**Product**
Musical remote-control toy robot that steps, glides, turns, dances and fires soft discs from its chest.

**Who and why**
- Children from five, and the adults who buy for them. They want one toy that moves, plays music and shoots, without setting-up.
- We run our own toy plant. Units leave the line without individual adjustment, and workers use hand screwdrivers.

**Goals**
- Glide at 0.15 to 0.3 m/s on smooth, hard floors and tables. It must also take visible steps and turn on the spot.
- Arms can be posed over at least 135 degrees and stay where they are put.
- Hold eight discs or more. One command fires one disc, at least one a second. A child reloads by hand.
- Eyes light up; songs play from the robot itself.
- Answer a hand waved in front of it.

**Must work with**
- Our infrared remote, a separate project: 940 nm, 38 kHz carrier, aimed from any side.
- A 6 V supply from throwaway cells sold in any shop, with 30 minutes of play from a set.

**Limits**
- Height 380 mm and width 270 mm, arms down.
- Mass 1 kg with cells and discs.
- Indoor use, dry.

**Safety**
- ASTM F963.
- A 67 N pull on an arm or foot must not free any piece.
- No disc may fit the 31.7 mm small-parts cylinder.
- Cells can be reached only with a tool.

**Volume and cost**
- 100,000 a year.
- Factory cost of 9 US dollars or less, without packaging and remote.

---

**What the brief loads**

The limiting robot weighs 1 kg, about 10 N. On a smooth floor I take rolling drag as 5 % of weight, so gliding needs only 0.5 N. The hard cases come from the child: a wheel held fast, and 67 N on a foot. The cost aim rules out a motor for every joint, so each motor must earn its place.

**Stepping without walking**

A true walker must carry its weight over one foot. With feet 102 mm apart that is 10 N × 51 mm = 0.5 N m at the ankle, on several powered joints. That loses on cost.

Instead each foot has a driven wheel, and hips and knees swing freely. Both wheels together glide, opposed they turn, and in alternation they push one foot ahead of the other. A rocker in the pelvis couples the legs, so one goes back as the other comes forward. The swing is ±8 degrees on a 50 mm thigh, so a foot travels 2 × 50 × sin 8° = 14 mm.

A free knee would let the foot tip. A 7 × 3.8 mm acetal link inside each thigh makes a parallelogram and keeps the sole level. Two light springs centre the legs when the robot is lifted.

**Standing on wheels and heels**

Each foot stands on its wheel, 8.5 mm ahead of the leg's axis, and on a heel roller 40 mm behind that axis. A toe roller on the floor as well would share the load by moulding scatter and could lift the wheel. It therefore sits 1.2 mm clear, 36.5 mm ahead of the wheel, and catches the robot after 1.9 degrees of pitch. Tyres on the rollers resist slewing during a step.

**One gearbox, used three times**

A size 130 brushed motor gives 1 mN m at 10,000 rpm. One crown stage and three spur stages give 3 × 3³ = 81:1. At 60 % efficiency the output is 0.049 N m at 123 rpm. On a 32 mm wheel that is 3 N and 0.2 m/s. Leaving out a spur stage would give 0.6 m/s, too fast for a table.

The same box turns the disc feeder, so one set of moulds serves three places.

Held to 0.56 A, the motor could still put 0.0028 × 81 × 0.6 = 0.136 N m on a blocked wheel. A spring-loaded ridge clutch on the output slips at about 0.1 N m. The last tooth then sees 0.1 / 0.0075 = 13 N. Gears are acetal and nylon at module 0.5; those between motor and output run on 2 mm steel pins.

**Where the discs go**

The discs are foam, 41 mm across and 5 mm thick, so they cannot enter the 31.7 mm cylinder. Ten make a stack 50 mm high.

A magazine beside the channel needs a second movement to bring each disc across, and under the chest's top it has at most 44 mm of height. One below it needs a lifter and takes the waist from the boards. So the tube rises from the chest through the neck. A 43 × 23 mm hatch in the back of the head opens at its rim, wide enough for a disc laid flat and two fingers.

**One turn, one disc**

A sprung plunger would need cocking for each shot. A spinning roller is always ready, so a second mechanism only has to feed it. The launch motor carries a 20 mm tyred roller directly: π × 20 mm × 10,000 rpm gives 10.5 m/s at its rim. A free idler opposite leaves a 39.4 mm gap, which squeezes the disc by 1.6 mm.

An eccentric of 9 mm throw drives the pusher 18 mm, and a spring draws it back. The spring's 2.3 N at 9 mm is 0.021 N m at most, against the gearbox's 0.049. Timing the feed motor would drift as the cells run down, so the pusher presses a switch at rest and the board brakes the motor there.

**Arms and the 67 N pull**

Powered arms would add two motors and gearboxes. Hand-posed arms cost an acetal ring of 36 teeth and a leaf spring each, with a hold every 10 degrees. A lug on the ring ends the swing at 14 and 169 degrees from plumb.

The thighs hang on a 4 mm cross pin. With 67 N pulling down at the foot's outer edge, 66 mm outside the pelvis, the pin sees 67 × 66 / 6.28 = 700 MPa if nothing else helps. That calls for hardened bearing steel; ordinary pin steel would stay bent. With 67 N fore or aft, a horn on the thigh meets a pad in the belt 11.3 mm above the pin: 67 × 50 / 11.3 = 296 N. Horns and pads are made thick for this.

The same pull also tips the shin, 95 mm below the knee, and the link holds it at a lever of 12 mm: 67 × 95 / 12 = 530 N. At 19 mm outside the pelvis that bends the cross pins to 530 × 19 / 6.28 = 1,600 MPa. Their 3.2 mm seats see at least 530 / (4 × 3.2) = 41 MPa, about the yield of ABS. So the link needs a longer lever, or pins and seats must grow.

**Shells and what the moulds ask**

At 100,000 a year the shells are injection-moulded ABS. Blow moulding gives hollow limbs in one shot, but no bosses, pin seats or ribs inside. Each section of a limb is therefore split along a seam into two halves, with 1.6 mm walls and 1.5 degrees of draft. Only the helmet's back, the hatch flap and the hip frame need side cores, all for pin holes.

Visor, crest and forearm discs are clear blue polycarbonate. Tyres are moulded TPE, stretched over ribs that drive them. Discs are die-cut, contacts stamped from spring steel, and the collared axles cold-headed. Motors, pins, screws, speaker and switches are bought.

**Power, light and wires**

The robot draws about 1.1 A in play. Four AA cells give 6 V and roughly 1 Ah at that current, so about 55 minutes. AAA cells, at some 0.4 Ah, would last 22 and miss the target. The AAs stand side by side in the back, behind a door with a captive screw.

The remote's receiver lies lens up under the clear crest, where it sees all round. Two emitters and a second receiver behind the belly read the hand.

Two wires run down each leg with slack at hip and knee. Four pass the neck beside the magazine. The arms have none. Leads from the back have slack that coils into the waist, so they can be plugged in while the shell lies open.

**Building and opening it**

Gearboxes, legs, arms, head and launcher are built as units. A hip frame holds the cross pins, rocker and springs, so the legs go in together with no spring loose. The units are laid into the torso's front. The back, which carries cells, speaker and power switch, closes over them with six screws, and the same screws open it for repair.

**Check against the brief**

- Glide speed, 0.15 to 0.3 m/s: met by calculation at 6 V, 0.2 m/s at the motors' rated load and under 0.28 m/s with none. Fresh cells, at some 6.4 V, bring that to 0.29 m/s, still below the limit. Stepping and turning: to be tested.
- Arm range: met, 155 degrees against 135. Holding force: to be tested.
- Discs: met, ten against eight. One turn of the cam takes about half a second, so the rate of one a second is met by calculation. That each turn feeds exactly one disc: to be tested.
- Reloading by hand: met, through the hatch.
- Lights, songs, hand sensing and remote from all sides: provided, to be tested.
- 6 V: met. Thirty minutes: to be tested.
- Size: met, about 345 mm high against 380 and 243 mm wide against 270.
- Mass: estimated at 795 g, to be weighed.
- Indoor use, dry: met; nothing is sealed.
- Small-parts cylinder: met, 41 mm against 31.7. Cells behind a screw: met.
- 67 N pull: missed by calculation at the cross pins' seats, which must be mended before release; the arm's peg and lug are still to be worked out. Then this and the rest of ASTM F963: to be tested.
- No adjustment on the line: met; gear centres are moulded in and the feed finds its own rest.
- Cost: not costed, so the 9 dollars stay open until all parts and labour are priced. Three like gearboxes, brushed motors, free hips and hand-posed arms serve it.

Weak spots that I accept:
- The soles clear the floor by 3 mm, so carpet is out.
- With the power off, gear drag is the wheels' only brake.
- The hip springs barely outweigh gravity, so that the wheels can swing the legs easily.
- The feeder's return spring has an estimated safety of only 1.35 against fatigue at its hooks.
- A disc driven on one edge spends much of its grip on spin. It leaves well below 10 m/s, and its range must be tried.

design.py (build123d, millimetres) builds the pieces and their assembly, and ends with product, the parts list, where each made piece names the folder of its shop programs. Its other words: bodies: what moves as one, the first standing still; joins: how the copies of a body hold; joints: a tree, each at 0 in the pose drawn; stops: copies that meet at the end of a range; loops: pins that close a linkage; couples: gears, screws, belts and cables; followers: pushed along until they touch; rolls: how it runs on the floor; springs: their two ends; cables: drawn only; order: each copy with the way it comes from, and how far; show: about six seconds of the product at work; along: threaded on before the wire is fixed; bends: pressed aside as the other moves; limbs: a latch, tab or flap that bends as part of its piece; yearly: how many are made in a year; spec: the ratings, loads, sizes and flows of such a product; drives: what moves each axis. Part 1 of 4:

FILE: design.py
"""Musical remote-control toy robot: wheels in its feet, arms posed by hand, foam discs fired from its chest."""

import math
from bisect import bisect
from functools import cache
from itertools import accumulate

from build123d import *


# Every shell is built lying in its mould: outline in X and Y, parting at Z = 0, depth along +Z.
# Rows of a body: (Y, X from, X to, depth); rows with three numbers are (Y, half width, depth).
# The robot faces -y, and its left is +x. Limbs are built for the left side.

# ---------------------------------------------------------------- moulding and fastening
WALL = 1.6
DRAFT = 1.5
RIB_DRAFT = 0.6
SHUT_OFF_DRAFT = 4  # the sides of a notch, along which the mould's halves shut on each other
RIB = 1.4
CORNER, ROOT = 0.7, 0.4  # inside radii: between two walls, and at the foot of a rib or boss
FLARE = ((-0.3, 1.8), (0.2, 0.55), (0.55, 0.2), (1.8, -0.3))  # that foot on a curved wall: out from the boss, off the wall
PLAY = 0.2  # between mouldings
LEAD_IN = 0.3  # at the mouth of every bore
SCREW, SMALL_SCREW = (2.6, 8), (2.2, 6.5)  # pan-head tapping screws: diameter, length
WASHER_BORE, WASHER = 2.7, (6, 0.5)  # ISO 7089, M2.5: across, thick
BOSS, PILOT, CLEARANCE, WELL, TUBE = 5.4, 2.1, 2.9, 5.6, 8.2
SMALL_BOSS, SMALL_PILOT = 4.6, 1.75
SPIGOT = 1.2  # a boss enters the other half's tube so far, and sets the halves to each other
NECK_WIDTH, NECK_DEPTH, FLANGE = 14, 7, 2.2  # elbow and wrist
FRONT, BACK = 1, -1
OUTER, INNER = 1, -1

# ---------------------------------------------------------------- axes
SHOULDER_Z = 240
ARM_POSE = {1: 19, -1: 29}  # degrees forward of plumb: left, right
ARM_SWING = (14, 169)  # from plumb
HIP_Z, THIGH_LENGTH = 151, 50
KNEE_Z = HIP_Z - THIGH_LENGTH
THIGH_X, SHIN_X = 44.5, 51  # the seams down the leg
STRIDE = 5  # the left leg stands so many degrees forward, the right one back
HIP_SWING = 8

# ---------------------------------------------------------------- torso
CHEST_HALF, CHEST_TOP = 62.5, 281
CHEST = {
    FRONT: ((183, 33, 20), (197, 56, 31), (211, 68, 42), (236, 70, 50), (259, 68, 46), (273, 60, 36), (CHEST_TOP, 44, 29)),
    BACK: ((183, 33, 20), (197, 56, 28), (211, 68, 37), (236, 70, 43), (259, 68, 41), (273, 60, 34), (CHEST_TOP, 44, 29)),
}
WAIST = ((172, 33, 25), (186, 34, 27), (200, 36, 32), (216, 38, 35))
BELT_UNDER = 161.5
BELT = ((BELT_UNDER, 44, 21), (167, 47, 24), (176, 44, 24), (181, 40, 22))
PELVIS_HALF = 25.5
PELVIS = ((134, 36, 8), (138, 40, 18), (148, 42, 25), (164, 40, 28), (179, 32, 27))
YOKE = {  # the straps over the shoulders are cut from this body
    FRONT: ((234, 69, 46), (250, 72, 51), (264, 69, 47), (277, 59, 38), (286.5, 46, 28), (290, 28, 14)),
    BACK: ((234, 69, 39), (250, 72, 45), (264, 69, 45), (277, 59, 38), (286.5, 46, 28), (290, 28, 14)),
}
STRAP = ((30, 261), (46, 245), (52, 259), (55.5, 273), (56, 293), (35.5, 293), (33.5, 276))
COLLAR = ((31, 250), (31, 261), (19, 268), (8, 270))
BREASTPLATE = ((21, 209.5), (24, 211.5), (38, 214), (43, 238), (38, 248), (31, 255), (21, 260), (8, 263))
STERNUM = ((19, 212.5), (16, 229))
WING = ((30, 187), (37, 188), (47, 202), (58, 213), (60, 238), (53, 244), (34, 236), (35, 211))
VENT = ((38, 214), (46, 218), (52, 226), (56, 237), (51, 240.5), (38, 234))
WING_HIGH, VENT_FLOOR, VENT_PITCH, VENT_BARS = 2.8, 2.0, 2.8, 6
BELLY, BELLY_HIGH = ((21, 182.5), (24, 185.5), (24, 206)), 7
BELLY_RIB, BELLY_RIBS, BELLY_RIB_PITCH, BELLY_RIB_X, BELLY_RIB_Z = 3, 3, 6, (23, 36), 191
BELLY_STRIP, BELLY_STRIP_HIGH, STRIP_RIBS, STRIP_PITCH = ((18.5, 179.6), (20, 184)), 4.6, 9, 4
BUCKLE_FRAME = ((18.5, 140), (18, 165), (23, 171), (20.5, 177.5))
BUCKLE = ((13, 142), (15.5, 176))
BELT_PAD, BELT_PAD_HIGH = ((30, 166), (35.5, 166), (37, 163.3), (52, 162.5), (52, 174), (27, 175.5)), 2.2
FLANK_BUMPS = ((52, 198, 7), (41, 190, 6))  # X, Y, radius
SLOT_WIDTH, SLOT_HIGH, SLOT_Z, SLOT_DEPTH = 45, 7.5, 238.5, 44
PORT, PORT_PITCH, PORT_Z = 7, 10.5, 194
TORSO_SCREWS = ((46, 268), (-46, 268), (44, 200), (-44, 200), (15, 158), (-15, 158))
SADDLE_X, PIN_SEAT_WALL, SHELF_WALL, PLATE_REST_HALF, PLATE_REST_DEPTH = 19, 3.2, 2.2, 24, 31
PLATE_LEDGE_X, PLATE_LEDGE_HIGH, PLATE_LEDGE_DEPTH = 26.5, 8, 38  # two upright ribs in the chest carry the front of the launcher plate

# ---------------------------------------------------------------- back pack
PACK, PACK_DEPTH, PACK_DRAFT = ((32, 170.5), (32, 186), (44, 208), (44, 272), (38, 277.5)), 50, 5
CELL, CELL_LENGTH, CELL_PITCH = 14.3, 50.3, 14.8  # IEC R6 (AA)
CELL_X = tuple(CELL_PITCH * (k - 1.5) for k in range(4))
BAY_Z, BAY_HALF_WIDTH, BAY_HALF_LENGTH, BAY_WALL = 239, 30, 27.8, 1.5
BAY_FLOOR = PACK_DEPTH - 15
DOOR_WIDTH, DOOR_WALL, DOOR_SCREW = 73.2, 1.6, (-33.6, BAY_Z)
DOOR_WASHER = (5, 0.5)  # grips the screw's thread under the door, so that it can't be lost: across, thick
DOOR_HOOK, DOOR_HOOK_X, DOOR_HOOK_Y = 8, 35.2, 16
CONTACT, CONTACT_HIGH, CONTACT_CORNER, CONTACT_BEND, CONTACT_SLOT, CONTACT_GAP, CONTACT_HALF = 0.3, 13.9, 0.5, 1.2, 1.1, 0.7, 6.6
CONTACT_FOOT = BAY_FLOOR + CORNER + PLAY
# Each contact stands in a slot behind two ribs, above the bay's round corner. They stop the cell too, so that no tongue is overbent.
STOP_X, STOP_HIGH, MINUS_STOP, PLUS_STOP = 3.6, 9, 2.4, 3.6  # from the cell's axis; from the floor; from the bay's end
TONGUE = (3, 12.5, -8.6, 22)  # width, root, length, angle; it is drawn into the cell, and still presses on the shortest one
BARB, BARB_X = (1.2, 0.9, 4, 16), 4.6  # digs into the back of a rib, so that the contact stays in
BRIDGE_CONTACT = (  # tongues, half width, solder tab
    (*((way * CELL_PITCH / 2, *TONGUE) for way in (-1, 1)), *((way * (CELL_PITCH / 2 + BARB_X), *BARB) for way in (-1, 1))), CELL_PITCH / 2 + CONTACT_HALF, None)
END_CONTACT = ((0, *TONGUE), (-BARB_X, *BARB), (BARB_X, *BARB)), CONTACT_HALF, (3, 5.9)
BRIDGES_AT, ENDS_AT = ((-CELL_PITCH, 1), (0, -1), (CELL_PITCH, 1)), ((CELL_X[0], -1), (CELL_X[-1], -1))  # X; top or bottom
SPEAKER, SPEAKER_AT, SPEAKER_SEAT, SPEAKER_RIM = 29, (-8, 192.5), 43.7, 2.5
SPEAKER_SCREWS = tuple((SPEAKER_AT[0] + way * 15.5, SPEAKER_AT[1] + way * 5.7) for way in (1, -1))
GRILLE_HOLE, GRILLE_PITCH, GRILLE_RINGS = 2, 5, 2
SWITCH_AT, SWITCH_PITCH, SWITCH_SEAT, SWITCH_FLANGE, SWITCH_TRAVEL = (18, 190), 19, 41.7, 0.5, 3

# ---------------------------------------------------------------- boards
BOARD = 1.6
MAIN_BOARD, MAIN_BOARD_Z, MAIN_BOARD_DEPTH, MAIN_BOARD_HOLES = (56, 29), 190.5, 14, ((24, -10.5), (-24, -10.5))
SENSOR_BOARD, SENSOR_BOARD_DEPTH, SENSOR_BOARD_HOLES = (48, 13), 21.3, ((20.5, 0), (-20.5, 0))
EYE_BOARD, EYE_BOARD_Z, EYE_BOARD_DEPTH, EYE_BOARD_HOLES = (22, 21), 314.5, 15, ((6, 7), (-6, 7))
BOARD_HOLE, BOARD_REST_X, BOARD_REST_Z = 2.4, (11, 16), 203.4
SOCKETS = {  # on the main board: the middle, pins, pitch
    "battery": ((-15.7, 10.4), 2, 2.5), "feed cam": ((-23.6, 10.4), 2, 2), "speaker": ((16.5, 10.4), 2, 2), "launch roller": ((23.6, 10.4), 2, 2),
    "left wheel": ((-17, -10.6), 2, 2), "right wheel": ((17, -10.6), 2, 2), "home": ((-8.6, 11), 2, 1.5), "sensor": ((-0.7, 11), 5, 1.5), "head": ((8.7, 11), 4, 1.5),
}
WIRE_PITCH, SENSOR_WIRES_Y, EYE_WIRES_Y, RECEIVER_WIRES_Y, EYE_LAMPS = 3.6, 4.9, -1.4, 2.6, ((7.5, -6), (-7.5, -6))
SLACK_AT, SLACK = (5, 191), (17, 11.5)  # the coil in which the back's leads are stowed: x, z; its half axes
BEZEL_LEG, BEZEL_PLATE, BEZEL_TUBE, BEZEL_HALF, BEZEL_SKIRT = 5.6, 1.4, 15.2, 16.4, (2.9, 4.1)

# ---------------------------------------------------------------- head
HELMET = ((283.5, 30, 28), (286, 32.5, 30), (300, 33, 31), (314, 33, 31), (326, 26, 27.5), (333, 15, 19), (335.5, 4, 7))
HELMET_FULL = 2.2
CREST_FRAME, CREST_FRAME_HIGH = ((11, 315), (14.5, 320.5), (21, 331), (22, 345)), 2.6
CREST_Z = 321
CREST_PEG, CREST_PEG_X, CREST_PEG_FOOT = 3, 8, 12.5
RECEIVER, RECEIVER_LENS, RECEIVER_PITCH, RECEIVER_LEADS, RECEIVER_Z = (5, 7, 2.8), 2, 2.54, (1.3, 5), 336.3  # TSOP38238, lens up under the crest
CREST = ((-34.5, 22, 3.5), (-31, 24, 9.5), (-22, 28, 16.5), (-8, 34, 21), (8, 36, 21.5), (20, 32, 18))
CREST_OUTLINE = ((8, -33.5), (11.5, -20), (14.5, -2), (15, 13))
CREST_SCALES, CREST_STEP = (-29.5, -22, -9), 0.6  # where each scale's notch lies, and how far it laps the one before
VISOR = ((11, 296.5), (21, 297.5), (27.5, 302), (26, 315), (16, 318.8), (11.8, 313.8))
GLUE_GAP = 0.12  # under visor and crest
VISOR_SUNK, VISOR_BACK, VISOR_FOOT = 0.5, 3.1, 14.2
VISOR_TABS = ((10, 294), (10, 317.5))
JAW = ((9, 280), (11.3, 285), (13.8, 290), (16.8, 293.5), (20.5, 296.5))
CHEEK = ((12.3, 284.6), (28.6, 284.6), (30.6, 289), (30.6, 298.6), (23.5, 296.9), (17.9, 293), (14.9, 289.6))
CHEEK_NICHE, VISOR_RIM, VISOR_RIM_HIGH = ((23.6, 286.4), (26.8, 286.4), (28.4, 289.5), (28.4, 294.6), (25.4, 294.8)), 1.7, 0.6
NOSE, NOSE_TIP = ((7.5, 281.5), (10, 284.5), (6, 294.5)), 36
EAR_Z = 309
EAR = ((0, 26), (13, 26), (12.5, 34), (11, 35.5), (9, 35.7), (8.3, 37.6), (3, 38.4), (0, 38.4))  # radius, X
NECK, NECK_BORE, NECK_FLANGE = 25.3, 23.7, 27.3  # radii
HEAD_SCREWS = ((15.8, 323), (-15.8, 323))
# The hatch in the back of the head is as wide as the magazine and takes two fingers: discs are laid in flat, and can be set right.
HATCH_HALF, HATCH_SILL, HATCH_TOP = 21.7, 289.5, 312.5
FLAP_WALL, FLAP_GAP, FLAP_LAP, FLAP_OPEN = 1.4, 0.15, 1.8, 117.5
FLAP_AXIS, FLAP_EYE, FLAP_LUG_X = (286.7, 33.6), 2.4, (5, 9)
FLAP_GUIDE_X, FLAP_GUIDE_Z, FLAP_GUIDE_DEPTH, FLAP_ROOF_DEPTH = 6, (293.5, 304), 20.7, 17.4
CATCH_HALF, CATCH_WALL, CATCH_FOOT, CATCH_TOP, CATCH_BARB, CATCH_BARB_DEPTH, CATCH_TIP = 6, 1, 308, 40, 0.6, 28.1, 26.4
CATCH_BEND, CATCH_TAPER = 5, 6  # degrees; its sides taper, for the mould's halves shut along them

# ---------------------------------------------------------------- arm: Y runs up the arm from the shoulder axis
ARM_INNER = 63
SHOULDER = ((-37, 55, 73, 10), (-29, 45, 86, 22), (-10, 37, 94, 30), (14, 37, 95, 31), (29, 45, 91, 23), (35, 55, 84, 12))
FIN = ((14, 68, 92, 20), (26, 69, 94, 20), (39, 70, 88, 18), (51, 70.5, 81, 13.5), (55.5, 71.5, 76, 7.5))
FIN_STEP = ((26, 64.5, 80, 12), (42, 65.5, 78, 10), (49, 68, 76, 5.5))
SHOULDER_CAP = ((84, -25), (100, -8), (100, 24), (91, 21), (86, 12), (82.5, 1), (80, -14))
BICEPS = ((-62, 78, 108, 18), (-42, 71, 103, 18), (-22, 67, 98, 19), (-2, 67, 91, 19))
SHOULDER_RIM = ((100, 24), (91, 21), (86, 12), (82.5, 1), (80, -14), (81.8, -14.6), (84.3, 0.5), (87.7, 11.2), (92.2, 19.5), (100, 22.1))
BICEPS_PAD, BICEPS_CUFF = ((83, -41), (89, -36.5), (86, -31), (80.5, -35.5)), (-24, 24, -2, 3)  # the cuff: along and across the elbow's seam
ELBOW, ELBOW_SLANT = (87, -40), 38
FOREARM = ((-107, 94, 105, 8), (-100, 78, 111, 19), (-85, 68, 116, 26), (-65, 67, 118, 27), (-48, 71, 117, 24), (-35, 85, 115, 17), (-23, 97, 111, 10), (-17, 100, 106, 4))
FOREARM_FULL = 2.3
ELBOW_FIN_X = 101.5
FOREARM_PLATE = ((95, -112), (128, -112), (128, -12), (98, -12), (91, -44), (92.5, -57), (98, -72), (98, -88))
FOREARM_BUMPS = (((91, -95), (92.5, -74)), ((78.5, -84), (84, -66)))  # foot, tip
TEARDROP = ((-0.17, 0.8), (-0.12, 2.2), (-0.03, 3.3), (0.1, 3.8), (0.3, 3.6), (0.55, 2.9), (0.8, 2), (1.1, 0.8))  # how far along, radius
FOREARM_STUD, FOREARM_STUD_HIGH = 4.6, 2.7  # at the foot of each drop
WRIST, WRIST_SLANT = (85, -95), 142
DISC_Y, DISC_RADIUS, DISC_AXIS_X, DISC_CROWN, DISC_EDGE = -63, 22.5, 92, 28, 24.6
DISC_LUG, DISC_TAB = ((-3, 13), (3, 13), (4.5, 23.5), (-4.5, 23.5)), (17.5, 19.3)
DISC_RIB, DISC_LEDGE, DISC_LEDGE_DEPTH, DISC_LEDGE_HALF = 7, 13.6, 20.3, 4
FIST_DEPTH, FIST_BEVEL, FIST_KNUCKLES = 15, 2.5, ((67, -93), (62.5, -114), (72, -124), (86.5, -119))
FINGERS = ((70.8, -125.2), (72.6, -125.2), (84.5, -120.9), (79, -105), (63.5, -104), (61, -114.5))
INDEX = ((72.2, -122.6), (82.5, -116), (80, -102), (66.3, -102), (63.9, -113.7))
INDEX_HOLLOW = ((72.6, -117.3), (77.5, -113.8), (76.5, -107), (70, -107), (68.8, -113))
THUMB = ((62, -104.5), (79, -104.5), (81, -98.5), (78, -96), (62, -96), (60.5, -100))
INDEX_DEPTH, THUMB_DEPTH = 17, 20
HAND_PLATE = ((85, -114.5), (90.5, -104.3), (82.2, -97.6), (82, -106))
UPPER_ARM_SCREWS, FOREARM_SCREWS, FIST_SCREWS = ((78, 16), (84, -20)), ((84, -57), (98, -93)), ((75, -112),)
PEG, PEG_BORE, PEG_FLANGE, PEG_HEX = 14, 7.5, 19, 13
RING_X, RING_WIDTH, RING_TEETH, RING_ROOT, RING_TIP, RING_LUG = 53.8, 4.6, 36, 10.1, 11, 19.5
DETENT_SPAN, DETENT_WIDTH, DETENT_WALL, DETENT_DEPTH, STOP_WALL = 32, 6.2, 1.6, 12, 2
DETENT_NOSE, DETENT_NOSE_AT = 0.6, 10.55  # radius and place; it is drawn 0.35 into the teeth, its preload

# ---------------------------------------------------------------- leg: X runs toward the heel, depth is sideways
THIGH_FOOT = 110
THIGH = {
    OUTER: ((THIGH_FOOT, -19, 19, 14), (120, -21, 20, 16), (136, -21, 21, 16.5), (150, -18.5, 20, 14.5), (157, -12.5, 13, 12), (159.5, -6, 6, 9)),
    INNER: ((THIGH_FOOT, -19, 19, 15), (120, -21, 20, 16), (136, -21, 21, 17), (150, -18.5, 20, 17), (157, -12.5, 13, 16), (159.5, -6, 6, 14)),
}
THIGH_CUFF = {OUTER: ((-30, 134), (-18, 131), (-10, 119), (10, 119), (30, 131), (30, 153), (-30, 153)), INNER: ((-30, 134), (-14, 130), (30, 131), (30, 155), (-30, 155))}
THIGH_PAD, THIGH_PAD_HIGH = ((-9, 125), (9, 125), (11, 145), (6, 150), (-6, 150), (-11, 145)), 3.2
KNUCKLE, KNUCKLE_HALF = ((-16, 115), (-16, 102), (-10, 94), (0, 92), (7, 94), (10, 101), (17, 107), (17, 115)), 11
SHIN = ((26, -24, 21, 21), (40, -29, 26, 23.5), (58, -34, 32, 25), (76, -33, 32, 25), (90, -28, 26, 24), (98, -25, 21, 22))
SHIN_PLATE = ((-12, 50), (-29, 62), (-30, 79), (-21, 80), (-8, 88), (17, 86), (23, 70), (19, 49))
SHIN_PANEL = ((-32, 65), (-18, 62), (-18, 77.5), (-32, 76.5))
KNEE_PAD, KNEE_PAD_HALF = ((-29.5, 91), (-20, 91), (-20, 105), (-24.5, 105)), 11
KNEE_BOSS, KNEE_BOSS_HALF = ((-32, 92), (-26, 92), (-23, 103), (-27.5, 103)), 6
KNEE_SHIELD, KNEE_SHIELD_HIGH = ((-36, 86), (-20, 86), (-20, 93), (-36, 93)), 0.8
SHIN_PLATE_HOLLOW = ((-11.5, 52.5), (-15.5, 56), (-15.5, 80.5), (-7.5, 85.5), (15.5, 84), (20.5, 70), (17.5, 51.5))
KNEE_PAD_HOLLOW = ((-27, 92.8), (-21.6, 92.8), (-21.6, 102), (-23.6, 102))
KNEE_RING = ((5, 0.1), (5.3, -0.6), (7.7, -0.6), (8, 0.1))  # the groove in each ear: radius, height
KNEE_EAR, EAR_FACE = 11, {OUTER: 19, INNER: 27.5}
EAR_SEAT = {side: KNUCKLE_HALF + 0.4 - side * (SHIN_X - THIGH_X) for side in (OUTER, INNER)}
SOLE_Z, WELT_HIGH = 3, 1  # the sole clears the floor by so much
FOOT_TOP = ((23, -54, 45, 30), (31, -40, 35, 27), (38.5, -26, 27, 23.5), (43, -16, 21, 17))
FOOT = {
    OUTER: ((SOLE_Z + WELT_HIGH, -61, 52, 37.5), (6, -64, 55, 40), (14, -62, 53, 37), *FOOT_TOP),
    INNER: ((SOLE_Z + WELT_HIGH, -61, 52, 30), (6, -64, 55, 32), (14, -62, 53, 31), *FOOT_TOP),
}
FOOT_FULL = 2.8, 4  # toe, heel
WELT = ((-70, -4), (60, -4), (60, 17), (10, 18), (-28, 13), (-39, 15.5), (-46, 21), (-55, 24.5), (-70, 25))
HEEL_BOSS, HEEL_BOSS_RADIUS, HEEL_BOSS_LEAN = (6, 19.5, 36.5), 14.5, 21
INSTEP, INSTEP_STEPS = ((-60, 18), (-27, 18), (-27, 45), (-60, 45)), ((20, 0.4), (11, 0.8))  # its field and the strip on it: half width, height
THIGH_SCREWS, THIGH_PEG = ((-10, 143),), (-8, 120)
SHIN_SCREWS = ((-24, 71), (-57.5, 8.5), (30, 20), (15, 79.5))
TOE_WEB = {  # joins the toe screw's boss and tube to the sole
    OUTER: ((-58.2, SOLE_Z + 1), (-56.2, SOLE_Z + 1), (-56.2, 7), (-58.2, 7)),
    INNER: ((-63, SOLE_Z + 1), (-56, SOLE_Z + 1), (-56, 8), (-59, 10), (-63, 10)),
}
TOE_FLAT, TOE_FLAT_DEPTH = 5, 13.5  # opens the toe screw's well toward the toe, where the skin would end in a feather edge
PIN, LINK_PIN, PIN_BOSS, PIN_BOSS_DEPTH, PIN_FUNNEL = 4, 3, 7, 3, 0.8  # the funnel: where a hip pin finds its hole unseen
LINK_OFFSET, LINK_WIDTH, LINK_WALL, LINK_EYE, LINK_RIB = (12, -9), 7, 3.8, 2.6, (17, 250)  # the rib under its lower pin: length, direction
LINK_GUIDE_Z, LINK_WAY = 127, ((5.5, 91), (19, 91), (19, 109), (17.1, 109), (17.1, 116), (5.5, 116))
WIRE_WAY, KNEE_WAY, KNEE_WAY_BACK = (-11, -6, 91, 99), (-19, 13.7, 95, 115), (12, 17.3, 95.2, 115)  # X from, to; Y from, to
PLUG_WAY, PLUG_WAY_AT = 7.5, (1, 141.5)  # passes the plug of the leg's lead
HIP_PIN_LENGTH, KNEE_PIN_LENGTH, KNEE_PIN_OUTWARD, LINK_PIN_LENGTH = 110, 40, 2, 16
# Horn, rocker, link and pin seats bear 67 N on a foot, the pull of the toy tests.
HORN_X, HORN_WALL, HORN_ROOT, HORN_ROOT_Z, HORN_HEAD = 28.1, 3.6, 6, 160.3, 4  # half widths
ROCKER_Z, ROCKER_WALL, ROCKER_WIDTH, ROCKER_HUB, ROCKER_PIN_Z = 168.5, 3.6, 17.4, 6.6, 158.2
ROCKER_PIN_END, ROCKER_PIN_CAP = ROCKER_PIN_Z + LINK_PIN_LENGTH + PLAY, 1
HORN_FLANK = 4  # lies flat on the end of the belt's slot at the full swing
HORN = ((3, 145), (HORN_ROOT, 148), (HORN_ROOT, HORN_ROOT_Z), (HORN_ROOT - HORN_FLANK * math.tan(math.radians(HIP_SWING)), HORN_ROOT_Z + HORN_FLANK), (3.6, 166), (HORN_HEAD, ROCKER_Z), (3.2, 171.5))
FRAME_Z, FRAME_WALL, FRAME_HALF, FRAME_BACK, CHEEK_X = 162.8, 1.8, 23.2, 7, (7, 10)
FRAME_CHEEK = ((163, -5, 17), (149, -4.6, 16.8), (141.2, 4, 16.4), (138.4, 8.5, 12.6))  # z, y from, y to
# The springs only just outweigh the body's 300 N mm a radian on its legs, so that 0.2 N at the wheels gives the full stride.
HIP_SPRING, HIP_SPRING_WIRE, HIP_SPRING_COILS, HIP_SPRING_FREE, HIP_SPRING_X, HIP_SPRING_SEAT = 5.5, 0.55, 6, 12.5, 19, 18.2
SPRING_TONGUE = (2, 2.2)  # wide, long
WHEEL, WHEEL_Y, WHEEL_WIDTH, TYRE_WALL, TYRE_STRETCH = 32, -8.5, 8, 3, 1.025  # ahead of the centre of mass in every pose
WHEEL_SLOT = 30  # the length of the sole's opening, in which the stretched tyre runs free
GEARBOX_SLANT = 86  # its motor leans toward the heel
TYRE_RIB, TYRE_RIBS, TYRE_FLANGE, STEADY_Z = 1.4, 6, 0.8, 34.5
# It stands on its wheels and heel rollers, whose tyres keep it from slewing as it steps; the toe rollers stay clear of the floor until it pitches.
ROLLER, ROLLER_WIDTH, ROLLER_TYRE_WALL, TOE_LIFT = 14, 10, 1.6, 1.2
ROLLERS = ((-45, ROLLER / 2 + TOE_LIFT), (40, ROLLER / 2))

# ---------------------------------------------------------------- gearbox, three alike: X along the motor, Z along the axle
MODULE, SHIFT, BACKLASH, ROOT_FILLET = 0.5, 0.4, 0.12, 0.12
MOTOR_TEETH, CROWN_TEETH, PINION_TEETH, WHEEL_TEETH, MOTOR_PINION_LENGTH = 9, 27, 10, 30, 4.5
RATIO = CROWN_TEETH / MOTOR_TEETH * (WHEEL_TEETH / PINION_TEETH) ** 3
CENTRES, TRAIN_FOLD = MODULE * (PINION_TEETH + WHEEL_TEETH) / 2, 72
LAST_CENTRES = 10.2  # the output gear has no shift, for the sake of its roots
GEAR_PIN, GEAR_PIN_LENGTH, GEAR_BORE, AXLE, PRESS = 2, 18, 2.15, 2.5, 0.02
PIN_PRESS = 0.99  # a hole in ABS to the steel pin that is pressed in: it bears 1 % of strain for good
GEAR_FACE, OUTPUT_FACE, GEAR_LENGTH, GEAR_STEP, GEAR_TOP, END_PLAY = 2.5, 5, 8.7, 2.9, 7.6, 0.15
CROWN_BACK, CROWN_ROOT, CROWN_TIP, CROWN_HUB, CROWN_RADII = -4.3, -3, -2, 4.5, (6.5, 7.7)
AXLE_FOOT, AXLE_COLLAR, HUB_Z = -9.8, (4, 0.9), 10.4  # the collar: across, thick
# Slip clutch: a spring presses the output gear, which is free on the axle, with 11 N into a dog that is fast on it.
# Their flanks of 45 degrees ride over at about 0.1 N m, twice the working torque and half of what stalls the motor.
CLUTCH_TEETH, CLUTCH_RADII, CLUTCH_HIGH, CLUTCH_LAND, CLUTCH_SLIP = 8, (4.4, 6.4), 0.7, 0.6, 0.1
DOG_WALL, DOG_LENGTH, OUTPUT_WEB, OUTPUT_HUB = 2, 3, 1.8, 3.2
CLUTCH_SPRING, CLUTCH_SPRING_WIRE, CLUTCH_SPRING_COILS, CLUTCH_SPRING_FREE = 3.9, 0.55, 7, 10.5
MOTOR_WIDTH, MOTOR_THICK, MOTOR_LENGTH, MOTOR_SHAFT, MOTOR_FACE = 20, 15, 25, 9.5, 30.9  # size 130
MOTOR_TABS, MOTOR_TAB_LENGTH = 15, 2.2
MOTOR_TORQUE, MOTOR_STALL, MOTOR_RPM, EFFICIENCY = 0.001, 0.004, 10000, 0.6  # N m at 6 V; what the four stages pass on
MOTOR_STALL_AMPS, MOTOR_LIMIT_AMPS = 0.8, 0.56  # by its winding alone; as the drivers hold it
CASE = ((-10.2, -4.6), (-4.6, -10.2), (28, -10.2), (29.5, -11.8), (57.6, -11.8), (57.6, 11.8), (27, 11.8), (22.3, 14.2), (16.8, 19.7), (-1.6, 19.7), (-7, 14.3), (-10.2, 4.2))
GEAR_ROOM = ((-8.7, -4), (-4, -8.7), (29.3, -8.7), (29.3, 8.2), (21.3, 13.1), (16.2, 18.2), (-1, 18.2), (-5.7, 13.5), (-8.7, 4))
CASE_DEPTH, CASE_WALL, CASE_EAR = 10, 1.5, 1.25
MOTOR_PAD, MOTOR_PAD_Y = (20, 1.2), 5  # two in each half hold the motor by its flats, clear of the pocket's round corners
CASE_SCREWS, CASE_EARS = ((8, 22.9), (14, -13.4)), ((44, 15.5), (44, -15.5))

# ---------------------------------------------------------------- launcher: origin on its floor under the magazine
FOAM_DISC, FOAM_DISC_HOLE, FOAM_DISC_THICK, FOAM_DISCS = 41, 14, 5, 10
FLOOR_Z, CHANNEL, CHANNEL_HIGH, COVER_WALL, MAGAZINE_TOP = 235.5, 21.6, 6, 1.6, 53.5
BACKSTOP_TOP, MAGAZINE_DRAFT = 67, 0.8  # the front half of the tube stands higher, and stops a disc that is laid in
LAUNCH_PLATE = ((24, -45.5), (44, -36), (44, 26), (30, 33.2))
LAUNCH_COVER = ((24, -43.5), (31, -40), (31, -32), (41, -29), (41, -12), (31, 0), (31, 14), (14, 26))
CHANNEL_WALLS, FINGER_SLOT_END = ((-43.5, -29), (-11, -4.5)), -31.5
COVER_SCREWS = ((27.5, -36), (-27.5, -36), (27, 10), (-27, 10))
LAUNCH_ROLLER, LAUNCH_TYRE_WALL, PINCH, LAUNCH_ROLLER_Y = 20, 2, 1.6, -20
LAUNCH_TYRE = 19  # as moulded: stretched to the roller's size, it still grips at full speed
LAUNCH_ROLLER_X = (FOAM_DISC - PINCH + LAUNCH_ROLLER) / 2
IDLER_PIN, IDLER_SEAT = (-1, 10), 0.35  # the pin's foot and length
CUP_POST, CUP_SCREW_Y, CUP_WALL, CUP_FLOOR, CUP_SEAT = 7, 12.5, 1.3, 1.4, (12.6, 0.7)  # the seat, across and high, keeps the motor clear of the round corners
LAUNCH_TAB_X, LAUNCH_TAB_Y, LAUNCH_TAB_Z = 38, -35.3, 12.5
CAM_AT, CAM, CAM_THROW, CAM_WIDTH, FEED_Z = (-5, 6), 25, 9, 3, -18.7
BLADE_HALF, BLADE_WALL, BLADE_FRONT, BLADE_BACK, FINGER_Y, FINGER_WIDTH, FINGER_HIGH = 12.5, 1.6, -26.5, 30.5, 22, 3, 3
ARM_Y, ARM_WIDTH, ARM_CRANK_X = -24, 4.5, 11
HOOK_Y, HOOK_LENGTH, HOOK_LIP = (-18.8, 9.3), 6, 1.5  # 34 of guide: it would lock at a friction of 0.58, and acetal on ABS has 0.2
# The spring pulls with 0.9 N at rest and 2.3 N at the end of the stroke: 340 to 870 MPa in its hooks, a safety of 1.35 against fatigue.
RETURN_SPRING, RETURN_SPRING_WIRE, RETURN_SPRING_COILS, RETURN_SPRING_FREE = 4.8, 0.4, 40, 24
SPRING_POST, SPRING_POST_GAP = 2.4, 0.15  # the gear case under the post keeps the hook on it
RETURN_SPRING_X, RETURN_SPRING_Y, RETURN_SPRING_Z = 21, (ARM_Y + SPRING_POST / 2, 15), -6
# The home switch is pressed within 24 degrees of the cam's rest; there the bridge brakes the motor, so that one turn is one disc.
HOME_AT, HOME_Z, HOME_BODY, HOME_PEG, HOME_PEG_AT = (14.5, -11.5), -9.1, (10, 10.5, 3), 1.6, (-3, -4.5)
HOME_FRONT, HOME_PLUNGER, HOME_TRAVEL, HOME_LUG = -7, (2.4, 3.6, 1.6), 1.5, 4


# ================================================================ forms
def tan(degrees):
    return math.tan(math.radians(degrees))


def polar(radius, degrees, at=(0, 0)):
    return at[0] + radius * math.cos(math.radians(degrees)), at[1] + radius * math.sin(math.radians(degrees))


def flipped(points):
    return tuple((-x, y) for x, y in reversed(points))


def both(points):
    """A symmetric outline from its +X half."""
    return (*points, *flipped(points))


def oblong(x0, x1, y0, y1):
    return (x0, y0), (x1, y0), (x1, y1), (x0, y1)


def grown(points, by):
    """The outline with every side moved outward."""
    turn = math.copysign(1, sum(a[0] * b[1] - a[1] * b[0] for a, b in zip(points, (*points[1:], points[0]))))
    sides = [(Vector(b) - Vector(a)).normalized().cross(Vector(0, 0, turn)) for a, b in zip(points, (*points[1:], points[0]))]
    moved = [Vector(p) + (a + b) * (by / (1 + a.dot(b))) for p, a, b in zip(points, (sides[-1], *sides), sides)]
    return tuple((p.X, p.Y) for p in moved)


def prism(points, start, end, draft=RIB_DRAFT):
    """The outline at Z = start, drawn to Z = end; it narrows on the way by its draft."""
    far = grown(points, -abs(end - start) * tan(draft))
    return Solid.make_loft([Wire.make_polygon([(x, y, z) for x, y in ring]) for ring, z in ((points, start), (far, end))], ruled=True)


def post(at, diameter, start, end, draft=RIB_DRAFT):
    """A round prism."""
    plane, high = Plane((*at, start), z_dir=(0, 0, end - start)), abs(end - start)
    return Solid.make_cone(diameter / 2, diameter / 2 - high * tan(draft), high, plane) if draft else Solid.make_cylinder(diameter / 2, high, plane)


def turned(profile, plane=Plane.XY):
    """The profile (radius, height) revolved about the plane's normal."""
    return Solid.revolve(Face(Wire.make_polygon([(r, 0, z) for r, z in profile])), 360, Axis.Z).moved(plane.location)


def along_x(y, x=0):
    """A plane whose normal is an axis along X in the parting."""
    return Plane((x, y, 0), x_dir=(0, 0, -1), z_dir=(1, 0, 0))


def above(shape, level=0):
    return shape & Solid.make_box(800, 800, 200, Plane((-400, -400, level)))


def section(y, x0, x1, depth, full, lean, shear):
    """A rounded arch over the parting; full: 2 an ellipse, 4 nearly square, or a pair for its two ends. Its legs lean in, and its plane by shear."""
    middle, half, foot = (x0 + x1) / 2, (x1 - x0) / 2, 1.5
    lean = min(lean * depth, half / 2)
    turns = [(k * math.pi / 300, 2 / (full[k < 150] if isinstance(full, tuple) else full)) for k in range(301)]
    rises = [(abs(math.sin(t)) ** power, math.copysign(abs(math.cos(t)) ** power, math.cos(t))) for t, power in turns]
    fine = [(middle + (half - lean * up) * out, y + shear * ((depth + foot) * up - foot), (depth + foot) * up - foot) for up, out in rises]
    run = [0, *accumulate(math.dist(a, b) for a, b in zip(fine, fine[1:]))]
    spots = [(min(bisect(run, s := run[-1] * k / 12), 300), s) for k in range(13)]
    points = [Vector(fine[i - 1]) + (Vector(fine[i]) - Vector(fine[i - 1])) * ((s - run[i - 1]) / (run[i] - run[i - 1])) for i, s in spots]
    ways = [Vector(-lean / depth, way * shear, way).normalized() * (run[-1] / 12) for way in (1, -1)]
    return Wire([Edge.make_spline(points, ways, parameters=list(range(13)), scale=False), Edge.make_line(points[-1], points[0])])


@cache
def body(rows, inset=0.0, full=2.6):
    """Half of a smooth body, lofted through its rows with their corners rounded. Inset: the room inside it, or, if negative, a raised skin."""
    rows = [(r[0], r[1], r[1], r[2]) if len(r) == 3 else (r[0], -r[1], r[2], r[3]) for r in rows]
    for _ in range(4):
        rows = [rows[0], *(tuple(u + (v - u) * f for u, v in zip(a, b)) for a, b in zip(rows, rows[1:]) for f in (0.25, 0.75)), rows[-1]]
    heights = [r[0] for r in rows]

    def size(y, i):
        y = min(max(y, heights[0]), heights[-1])
        k = min(bisect(heights, y), len(rows) - 1)
        return rows[k - 1][i] + (rows[k][i] - rows[k - 1][i]) * (y - heights[k - 1]) / (heights[k] - heights[k - 1])

    ball, worst = [polar(inset, 6 * k) for k in range(-15, 16)], min if inset > 0 else max
    span = [heights[0] + inset + (heights[-1] - heights[0] - 2 * inset) * k / 400 for k in range(401)]
    table = [(y, *(worst(size(y + up, i) - out for out, up in ball) for i in (1, 2, 3))) for y in span]
    table = [r for r in table if r[1] + r[2] > 2 and r[3] > 1.5]
    run = [0, *accumulate(math.hypot(b[0] - a[0], max(abs(v - u) for u, v in zip(a[1:], b[1:]))) for a, b in zip(table, table[1:]))]
    count, sections = max(round(run[-1] / 7), 8), []
    for k in range(count + 1):
        i = min(bisect(run, s := run[-1] * k / count), len(table) - 1)
        a, b = table[i - 1], table[i]
        y, left, right, depth = (u + (v - u) * (s - run[i - 1]) / (run[i] - run[i - 1]) for u, v in zip(a, b))
        steep = min((run[i] - run[i - 1]) / (b[0] - a[0]), 3)
        shear = tan(DRAFT) * (1 - 2 * (y - table[0][0]) / (table[-1][0] - table[0][0]))
        sections.append(section(y, -left, right, depth, full, tan(DRAFT) * steep, shear))
    return above(Solid.make_loft(sections), -1 if inset > 0 else 0)


def depth_at(shape, at):
    """How far the shape stands over the parting there."""
    return max((p.Z for p, _ in shape.find_intersection_points(Axis((*at, 0), (0, 0, 1)))), default=0)


def plates(rows, high, *outlines, full=2.6, draft=3, bevel=0):
    """Armour plates that stand so high on a body. Bevel: the slope of their edges, in degrees, where they lie on its crown."""
    raised, crown, blanks = body(rows, -high, full), max(r[-1] for r in rows) + high + 4, []
    for outline in outlines:
        if not bevel:
            blanks.append(prism(grown(outline, crown * tan(draft) * 0.6), -1, crown, draft))
            continue
        depths, run = [depth_at(raised, p) for p in outline], tan(bevel)
        rings = ((run * (high + 2) + 0.8, [-9] * len(depths)), (run * (high + 2), [d - high - 2 for d in depths]), (-run * 3, [d + 3 for d in depths]), (-run * 3 - 0.5, [crown + 1] * len(depths)))
        blanks.append(Solid.make_loft([Wire.make_polygon([(*p, z) for p, z in zip(grown(outline, out), levels)]) for out, levels in rings], ruled=True))
    return [solid for blank in blanks for solid in (raised & blank).solids()]


def bounded(shape, outline, inset=0.0):
    """The shape with flat sides where it passes the outline."""
    return shape & prism(grown(outline, -inset), -2, 60, 1)


def creases(shape, angle=25, hollow=False):
    """The edges over the parting at which two faces meet at more than that angle; all of them, or the hollow ones."""
    normals = {}
    for face in shape.faces():
        for edge in face.edges():
            normals.setdefault(edge, []).append(face.normal_at(edge @ 0.5))
    bent = {edge: met[0] - met[1] for edge, met in normals.items() if len(met) == 2 and met[0].get_angle(met[1]) > angle and (edge @ 0.5).Z > 0.1}
    return ShapeList(edge for edge, across in bent.items() if not hollow or shape.is_inside(edge @ 0.5 + across * 0.1))


def eased(shape, radius=CORNER):
    """The shape with those edges rounded; those of a room are its shell's inside corners."""
    return shape.solid().fillet(radius, creases(shape)) if radius else shape


def blended(shape, added=(), taken=(), radius=CORNER):
    """The shape with those solids added or taken away, and a fillet along the seams that they leave over the parting."""
    whole = (shape.fuse(*added) if added else shape.cut(*taken)).solid()
    seams = [edge for edge in creases(whole) if all(any(shell.distance_to(edge @ 0.5) < 0.01 for solid in group for shell in solid.shells()) for group in ([shape], added or taken))]
    return whole.fillet(radius, seams)


def feet(shape, level):
    """The edges in which ribs and bosses stand on the flat at that level."""
    flat = shape.faces().filter_by(Plane.XY).filter_by_position(Axis.Z, level - 0.01, level + 0.01).sort_by(SortBy.AREA)[-1]
    return ShapeList(edge for loop in flat.inner_wires() for edge in loop.edges())


def rooted(feature, level, way=1, radius=ROOT):
    """A rib or boss with a fillet at its foot, on a patch of the flat wall that lies that way from the level."""
    box = feature.bounding_box()
    patch = prism(grown(oblong(box.min.X, box.max.X, box.min.Y, box.max.Y), radius + 0.1), level, level + way * 0.5, 0)
    standing = (feature.split(Plane.XY.offset(level), Keep.BOTTOM if way > 0 else Keep.TOP) + patch).solid()
    return standing.fillet(radius, feet(standing, level))


def pair(outline):
    return outline, flipped(outline)


def slanted(at, slant, *points):
    """Points given along and across a slanted seam."""
    return tuple(polar(across, slant + 90, polar(along, slant, at)) for along, across in points)


def other_hand(piece):
    with BuildPart() as mirrored:
        add(piece)
        mirror(about=Plane.YZ, mode=Mode.REPLACE)
    return mirrored.part


# ================================================================ features of shells
def hollowed(skin, room, inside=()):
    """A shell: the skin less its room, in which ribs and bosses stay standing. Some reach across the parting."""
    shell = skin - room.cut(*inside)
    across = [solid & Solid.make_box(800, 800, 40, Plane((-400, -400, -40))) for solid in inside if solid.bounding_box().min.Z < -0.01]
    return shell.fuse(*across) if across else shell


def rib(outline, start=0):
    """A rib from that depth to the wall."""
    return prism(outline, start, 56, -RIB_DRAFT)


def boss(at, start=-SPIGOT, diameter=BOSS):
    return post(at, diameter, start, 56, -RIB_DRAFT)


def bore(at, diameter, mouth, end, through=0.0):
    """A hole for a pin: it has that size at its end, and widens toward its mouth, which has a lead-in. Through: the lead-in of an open end."""
    r, deep = diameter / 2, abs(end - mouth)
    wide = r + (deep - LEAD_IN) * tan(RIB_DRAFT)
    foot = ((r, deep - through), (r + through + 0.1, deep + 0.1), (0, deep + 0.1)) if through else ((r, deep), (0, deep))
    return turned(((0, -0.1), (wide + LEAD_IN + 0.1, -0.1), (wide, LEAD_IN), *foot), Plane((*at, mouth), z_dir=(0, 0, end - mouth)))


def pilot(at, start, diameter=PILOT, deep=7.5):
    return bore(at, diameter - deep * tan(RIB_DRAFT), start, start + deep)


def shaft_hole(diameter, start, end, at=(0, 0), lead=LEAD_IN):
    """A seat without draft, with a lead-in at both ends."""
    r = diameter / 2
    mouths = [((0, z - way * 0.1), (r + lead + 0.1, z - way * 0.1), (r, z + way * lead)) for z, way in ((start, 1), (end, -1))]
    return turned((*mouths[0], *reversed(mouths[1])), Plane((*at, 0)))


def cross_hole(diameter, deep, mouth, beyond):
    """A hole without draft that runs in under the mouth's plane, with a lead-in there; its core comes from so far beyond."""
    r = diameter / 2
    return turned(((0, -deep), (r, -deep), (r, -LEAD_IN), (r + LEAD_IN, 0), (r + LEAD_IN, beyond), (0, beyond)), mouth)


def crossings(room, places):
    """Each screw's place, and how far its tube crosses the parting to meet a short boss in that room."""
    reach = [min(depth_at(room, at) - 6.3, *(depth_at(room, polar(TUBE / 2 + 0.2, turn, at)) for turn in range(0, 360, 45))) for at in places]
    return tuple((at, max(math.floor(far), 0)) for at, far in zip(places, reach))


def screw_stock(side, screws):
    """Bosses in the half that takes the threads (side 1), tubes in the half that the screws come through."""
    return [boss(at, far - SPIGOT) if side == 1 else boss(at, -far, TUBE) for at, far in screws]


def screw_flares(side, screws, room):
    """The blends in which those bosses or tubes stand on the room's curved wall."""
    flares = []
    for at, far in screws:
        deep = depth_at(room, at)
        radius = BOSS / 2 + (deep - far + SPIGOT) * tan(RIB_DRAFT) if side == 1 else TUBE / 2 + (deep + far) * tan(RIB_DRAFT)
        rings = [[(*p, depth_at(room, p) - off) for p in (polar(radius + out, 30 * k, at) for k in range(12))] for out, off in FLARE]
        low = min(z for *_, z in rings[0]) - 0.2
        rings = [[(x, y, low) for x, y, _ in rings[0]], *rings, [(x, y, 57) for x, y, _ in rings[-1]]]
        flares.append(Solid.make_loft([Wire(Edge.make_spline(ring, periodic=True, parameters=list(range(13)))) for ring in rings], ruled=True))
    return flares


def screw_holes(side, screws):
    return [pilot(at, far - SPIGOT) if side == 1 else well(at, -far) for at, far in screws]


def well(at, start=0):
    """What a screw leaves free in the half that it comes through: the seat of the other half's boss, its hole, and the well for its head."""
    seat, floor, far = start + SPIGOT, start + SPIGOT + WALL, 60
    profile = ((0, start - 0.1), (BOSS / 2 + 0.2, start - 0.1), (BOSS / 2 + 0.1, seat), (CLEARANCE / 2, seat), (CLEARANCE / 2, floor), (WELL / 2, floor), (WELL / 2 + (far - floor) * tan(RIB_DRAFT), far), (0, far))
    return turned(profile, Plane((*at, 0)))


def notch(outline, deep, draft=3):
    """An opening that the two halves share."""
    return prism(grown(outline, tan(draft)), -1, deep, draft)


def flared_notch(outline, deep, mouth=-1):
    """A notch that has its outline at its far end, and widens from there to its mouth."""
    return prism(outline, deep, mouth, -SHUT_OFF_DRAFT)


def spigot(at, slant):
    """The flanged neck that the next shell closes round, and its hollow."""
    half, groove = NECK_WIDTH / 2, WALL + PLAY
    neck = prism(slanted(at, slant, *oblong(-half, half, -groove - 1, 3)), 0, NECK_DEPTH, 3)
    flange = prism(slanted(at, slant, *oblong(-half - FLANGE, half + FLANGE, -groove - WALL, -groove)), 0, NECK_DEPTH + FLANGE, 1)
    return neck.fuse(flange), prism(slanted(at, slant, *oblong(WALL - half, half - WALL, -groove - 0.3, 6)), -1, NECK_DEPTH - WALL, 3)


def socket(at, slant):
    return notch(slanted(at, slant, *oblong(-NECK_WIDTH / 2 - 0.1, NECK_WIDTH / 2 + 0.1, -3.5, 1)), NECK_DEPTH + 0.1)


# ================================================================ torso
def torso_core(side, inset=0.0):
    """Inset: the room inside, with round corners in the back half. The back pack's edges are round outside too, by one wall more."""
    chest = bounded(body(CHEST[side], inset, 3), oblong(-CHEST_HALF, CHEST_HALF, 100, 300), inset)
    pelvis = bounded(body(PELVIS, inset, 3), oblong(-PELVIS_HALF, PELVIS_HALF, 100, 300), inset)
    straps = body(YOKE[side], inset, 3) & Compound([prism(grown(o, 1.5 - inset), -2, 56, 2) for o in pair(STRAP)])
    chest, *rest = (eased(part, CORNER if inset and side == BACK else 0) for part in (chest, body(BELT, inset, 3.5), pelvis, *straps.solids()))
    if side == BACK:
        pack = eased(prism(grown(both(PACK), -inset), 0, PACK_DEPTH - inset, PACK_DRAFT), CORNER + WALL - inset)
        if inset:
            rest.append(pack)
        else:
            chest = blended(chest, added=[pack])
    return chest.fuse(body(WAIST, inset, 3), *rest)


def flank_bumps(inset=0.0):
    return [above(Solid.make_sphere(radius - inset, along_x(y, way * x)), -1 if inset else 0) for x, y, radius in FLANK_BUMPS for way in (1, -1)]

def torso_skin(side):
    chest = CHEST[side]
    with BuildPart() as skin:
        core = torso_core(side).solid()
        if side == BACK:
            core = blended(core.fillet(ROOT, [edge for edge in creases(core, 55, hollow=True) if edge.length > 15]), added=flank_bumps(), radius=ROOT)
        add(core)
        add(plates(BELT, BELT_PAD_HIGH, *pair(BELT_PAD), full=3.5))
        if side == FRONT:
            add(flank_bumps())
            add(plates(chest, 0.7, both(COLLAR), full=3))
            add(plates(chest, 1.6, both(BREASTPLATE), full=3, bevel=35))
            add(plates(chest, 2.2, both(STERNUM), full=3))
            bars = [oblong(x, x + VENT_PITCH / 2, 205, 250) for x in (VENT[0][0] + 0.3 + VENT_PITCH * k for k in range(VENT_BARS))]
            grooves = (prism(VENT, 25, 60, 0) & Compound([prism(bar, 20, 65, 0) for bar in bars])) - body(chest, -VENT_FLOOR, 3)
            wing = plates(chest, WING_HIGH, WING, full=3, bevel=20)[0] - grooves
            add([wing, wing.mirror(Plane.YZ)])
            ribs = [oblong(*BELLY_RIB_X, z - BELLY_RIB / 2, z + BELLY_RIB / 2) for z in (BELLY_RIB_Z + BELLY_RIB_PITCH * k for k in range(BELLY_RIBS))]
            add(plates(chest, 1.9, *ribs, *map(flipped, ribs), full=3, draft=1))
            add(plates(WAIST, BELLY_HIGH, both(BELLY), full=3))
            add(plates(WAIST, BELLY_STRIP_HIGH, both(BELLY_STRIP), full=3, draft=1))
            middles = (STRIP_PITCH * (k - (STRIP_RIBS - 1) / 2) for k in range(STRIP_RIBS))
            add(plates(WAIST, BELLY_STRIP_HIGH + 0.8, *(oblong(x - 1.3, x + 1.3, BELLY_STRIP[0][1] + 0.4, BELLY_STRIP[1][1]) for x in middles), full=3, draft=1))
            add(plates(PELVIS, 1.0, both(BUCKLE_FRAME), full=3))
            add(plates(PELVIS, 2.0, both(BUCKLE), full=3, bevel=30))
    return skin.part


@cache
def torso_room(side):
    """It follows the belly, the wings, the belt's pads and the bumps, so that the wall stays even."""
    hollows = [*plates(BELT, BELT_PAD_HIGH - WALL, *pair(grown(BELT_PAD, -WALL)), full=3.5), *flank_bumps(WALL)]
    if side == FRONT:
        hollows += plates(WAIST, BELLY_HIGH - WALL, grown(both(BELLY), -WALL), full=3) + plates(CHEST[side], VENT_FLOOR - WALL, *pair(grown(WING, -WALL)), full=3)
        hollows += plates(WAIST, BELLY_STRIP_HIGH - WALL, oblong(-17, 17, BELLY_STRIP[0][1] + WALL, BELLY[1][1] + 1), full=3, draft=1)
    return torso_core(side, WALL).fuse(*hollows)


def torso_screws():
    return crossings(torso_room(FRONT), TORSO_SCREWS)


def hip_seats(side):
    """A thick wall and a rib to each side carry both hip pins; pads end the horns' swing, and a shelf takes the top of the rocker's pin, which a rib keeps in."""
    low, high, shelf = HIP_Z + LINK_OFFSET[1] - 7 if side == BACK else HIP_Z - 4, HIP_Z + 3.6, ROCKER_Z + ROCKER_HUB / 2 + PLAY
    outlines = (
        oblong(SADDLE_X - RIB / 2, SADDLE_X + RIB / 2, low, TORSO_SCREWS[-1][1] if side == BACK else high),
        oblong(PELVIS_HALF - PIN_SEAT_WALL, PELVIS_HALF, low, high + 1),
        oblong(PELVIS_HALF - 1, HORN_X + 5, BELT_UNDER + 1, HORN_ROOT_Z + HORN_FLANK),
    )
    return [*(rib(o) for outline in outlines for o in pair(outline)), rib(oblong(-6, 6, shelf, shelf + SHELF_WALL)), rib(oblong(-RIB / 2, RIB / 2, shelf + 1, ROCKER_PIN_END + ROCKER_PIN_CAP))]


def torso_openings(side):
    """Neck, shoulders, hips and the bearing of the rocker's pin: half of each lies in either shell."""
    link_z, lean = HIP_Z + LINK_OFFSET[1], math.radians(HIP_SWING)
    swing = (HORN_ROOT_Z - HIP_Z) * math.sin(lean) + HORN_ROOT * math.cos(lean)
    tools = [Solid.make_cylinder(NECK + 0.15, 12, Plane((0, CHEST_TOP - 5, 0), x_dir=(0, 0, -1), z_dir=(0, 1, 0)))]
    tools.append(Solid.make_cylinder(LINK_PIN / 2 + 0.1, ROCKER_PIN_END - ROCKER_Z, Plane((0, ROCKER_Z, 0), x_dir=(0, 0, -1), z_dir=(0, 1, 0))))
    tools.append(Solid.make_cylinder(PIN / 2 + 0.05, 60, along_x(HIP_Z, -30)))
    for way in (1, -1):
        tools.append(Solid.make_cylinder(PEG / 2 + 0.12, 6, along_x(SHOULDER_Z, way * (CHEST_HALF - 1) - 3)))
        tools.append(flared_notch(oblong(way * HORN_X - HORN_WALL / 2 - PLAY, way * HORN_X + HORN_WALL / 2 + PLAY, BELT_UNDER - 0.4, BELT_UNDER + 3.9), swing + 0.02))
        if side == FRONT:  # the way for the leg's lead
            tools.append(notch(oblong(way * PELVIS_HALF - 2.5, way * PELVIS_HALF + 2.5, link_z - 2.6, link_z + 3.6), 4))
    return tools


def at_board(holes, z):
    return [(x, z + y) for x, y in holes]


@cache
def make_torso_front():
    inside = [*screw_stock(1, torso_screws()), *hip_seats(FRONT), *(rib(o, MAIN_BOARD_DEPTH) for o in pair(oblong(*BOARD_REST_X, BOARD_REST_Z, BOARD_REST_Z + RIB)))]
    holes = [*screw_holes(1, torso_screws())]
    for places, depth in ((at_board(MAIN_BOARD_HOLES, MAIN_BOARD_Z), MAIN_BOARD_DEPTH), (at_board(SENSOR_BOARD_HOLES, PORT_Z), SENSOR_BOARD_DEPTH)):
        inside += [boss(at, depth, SMALL_BOSS) for at in places]
        holes += [pilot(at, depth, SMALL_PILOT, 5.8) for at in places]
    # The detent's pocket: its end walls stop the shoulder ring's lug.
    end, inner = DETENT_SPAN / 2 + PLAY, RING_X - 0.3
    pocket = [oblong(inner - 0.5, 62, SHOULDER_Z + a, SHOULDER_Z + b) for a, b in ((end, end + STOP_WALL), (-end - STOP_WALL, -end))]
    steps = [oblong(inner - 1, 62, SHOULDER_Z + a, SHOULDER_Z + b) for a, b in ((end - 1.8, end + 1), (-end - 1, 1.8 - end))]
    fence = oblong(inner - 1.2, inner, SHOULDER_Z - end - 1, SHOULDER_Z + end + 1)
    inside += [rib(o) for outline in pocket for o in pair(outline)] + [rib(o, DETENT_DEPTH + DETENT_WALL) for outline in steps for o in pair(outline)]
    inside += [rib(o, PEG_HEX / 2 + 2) for o in pair(fence)]
    inside += [rib(o, SENSOR_BOARD_DEPTH + BEZEL_LEG + BEZEL_PLATE + 0.05) for o in pair(oblong(BEZEL_HALF - RIB, BEZEL_HALF, PORT_Z - 3.5, PORT_Z + 3.5))]
    ledge = FLOOR_Z - WALL - PLAY
    inside += [rib(o, PLATE_LEDGE_DEPTH) for o in pair(oblong(PLATE_LEDGE_X - RIB / 2, PLATE_LEDGE_X + RIB / 2, ledge - PLATE_LEDGE_HIGH, ledge))]
    for way in (1, -1):
        tab = way * LAUNCH_TAB_X, FLOOR_Z + LAUNCH_TAB_Z
        inside.append(boss(tab, -LAUNCH_TAB_Y))
        holes.append(pilot(tab, -LAUNCH_TAB_Y))
    with BuildPart() as shell:
        add(hollowed(torso_skin(FRONT), torso_room(FRONT), inside))
        add(holes + torso_openings(FRONT), mode=Mode.SUBTRACT)
        with BuildSketch(Plane.XY.offset(SLOT_DEPTH)), Locations((0, SLOT_Z)):
            Rectangle(SLOT_WIDTH, SLOT_HIGH)
        extrude(amount=12, taper=-2, mode=Mode.SUBTRACT)
        add([post((PORT_PITCH * k, PORT_Z), PORT, 32, 45, -1) for k in (-1, 0, 1)], mode=Mode.SUBTRACT)
    return shell.part


def contact_slot(x, end, half):
    return prism(oblong(x - half - 0.1, x + half + 0.1, *sorted(BAY_Z + end * (BAY_HALF_LENGTH + out) for out in (-CONTACT_SLOT - 0.03, 4))), CONTACT_FOOT, PACK_DEPTH, -RIB_DRAFT)


def cell_stops(end):
    """The ribs at the top (1) or the bottom (-1) of the bay, each between two cells or beside an outer one."""
    reaches = [PLUS_STOP if (-1) ** k == end else MINUS_STOP for k in range(len(CELL_X))]
    near = [BAY_Z + end * (BAY_HALF_LENGTH - reach) for reach in reaches]
    far, edges = BAY_Z + end * (BAY_HALF_LENGTH + 2), [-BAY_HALF_WIDTH - 2, *(x + CELL_PITCH / 2 for x in CELL_X[:-1]), BAY_HALF_WIDTH + 2]
    outlines = [oblong(edges[0], CELL_X[0] - STOP_X, near[0], far), oblong(CELL_X[-1] + STOP_X, edges[-1], near[-1], far)]
    outlines += [((a + STOP_X, far), (a + STOP_X, u), (x, u), (x, v), (b - STOP_X, v), (b - STOP_X, far)) for a, b, u, v, x in zip(CELL_X, CELL_X[1:], near, near[1:], edges[1:])]
    slots = [contact_slot(x, end, half) for places, (_, half, _) in ((BRIDGES_AT, BRIDGE_CONTACT), (ENDS_AT, END_CONTACT)) for x, at in places if at == end]
    return [solid for o in outlines for solid in prism(o, BAY_FLOOR - 1, BAY_FLOOR + STOP_HIGH).cut(*slots).solids()]


def bay():
    """The room for four cells, with low dividers between them, and the slots for the two solder tabs."""
    low, high, clear = BAY_Z - BAY_HALF_LENGTH, BAY_Z + BAY_HALF_LENGTH, CONTACT_SLOT + 0.6
    dividers = [rooted(prism(oblong(x - 0.7, x + 0.7, low + clear, high - clear), BAY_FLOOR - 1, BAY_FLOOR + 4.5, 1.5), BAY_FLOOR, -1) for x in (-CELL_PITCH, 0, CELL_PITCH)]
    room = eased(prism(oblong(-BAY_HALF_WIDTH, BAY_HALF_WIDTH, low, high), BAY_FLOOR, PACK_DEPTH + 1, -RIB_DRAFT))
    slots = [prism(oblong(x - 2, x + 2, low + 0.02, low + CONTACT_SLOT - 0.02), BAY_FLOOR - 3, CONTACT_FOOT + 0.5, 0) for x, _ in ENDS_AT]
    return [room.cut(*dividers, *cell_stops(1), *cell_stops(-1)), *slots]


def switch_screws():
    return [(SWITCH_AT[0], SWITCH_AT[1] + way * SWITCH_PITCH / 2) for way in (1, -1)]
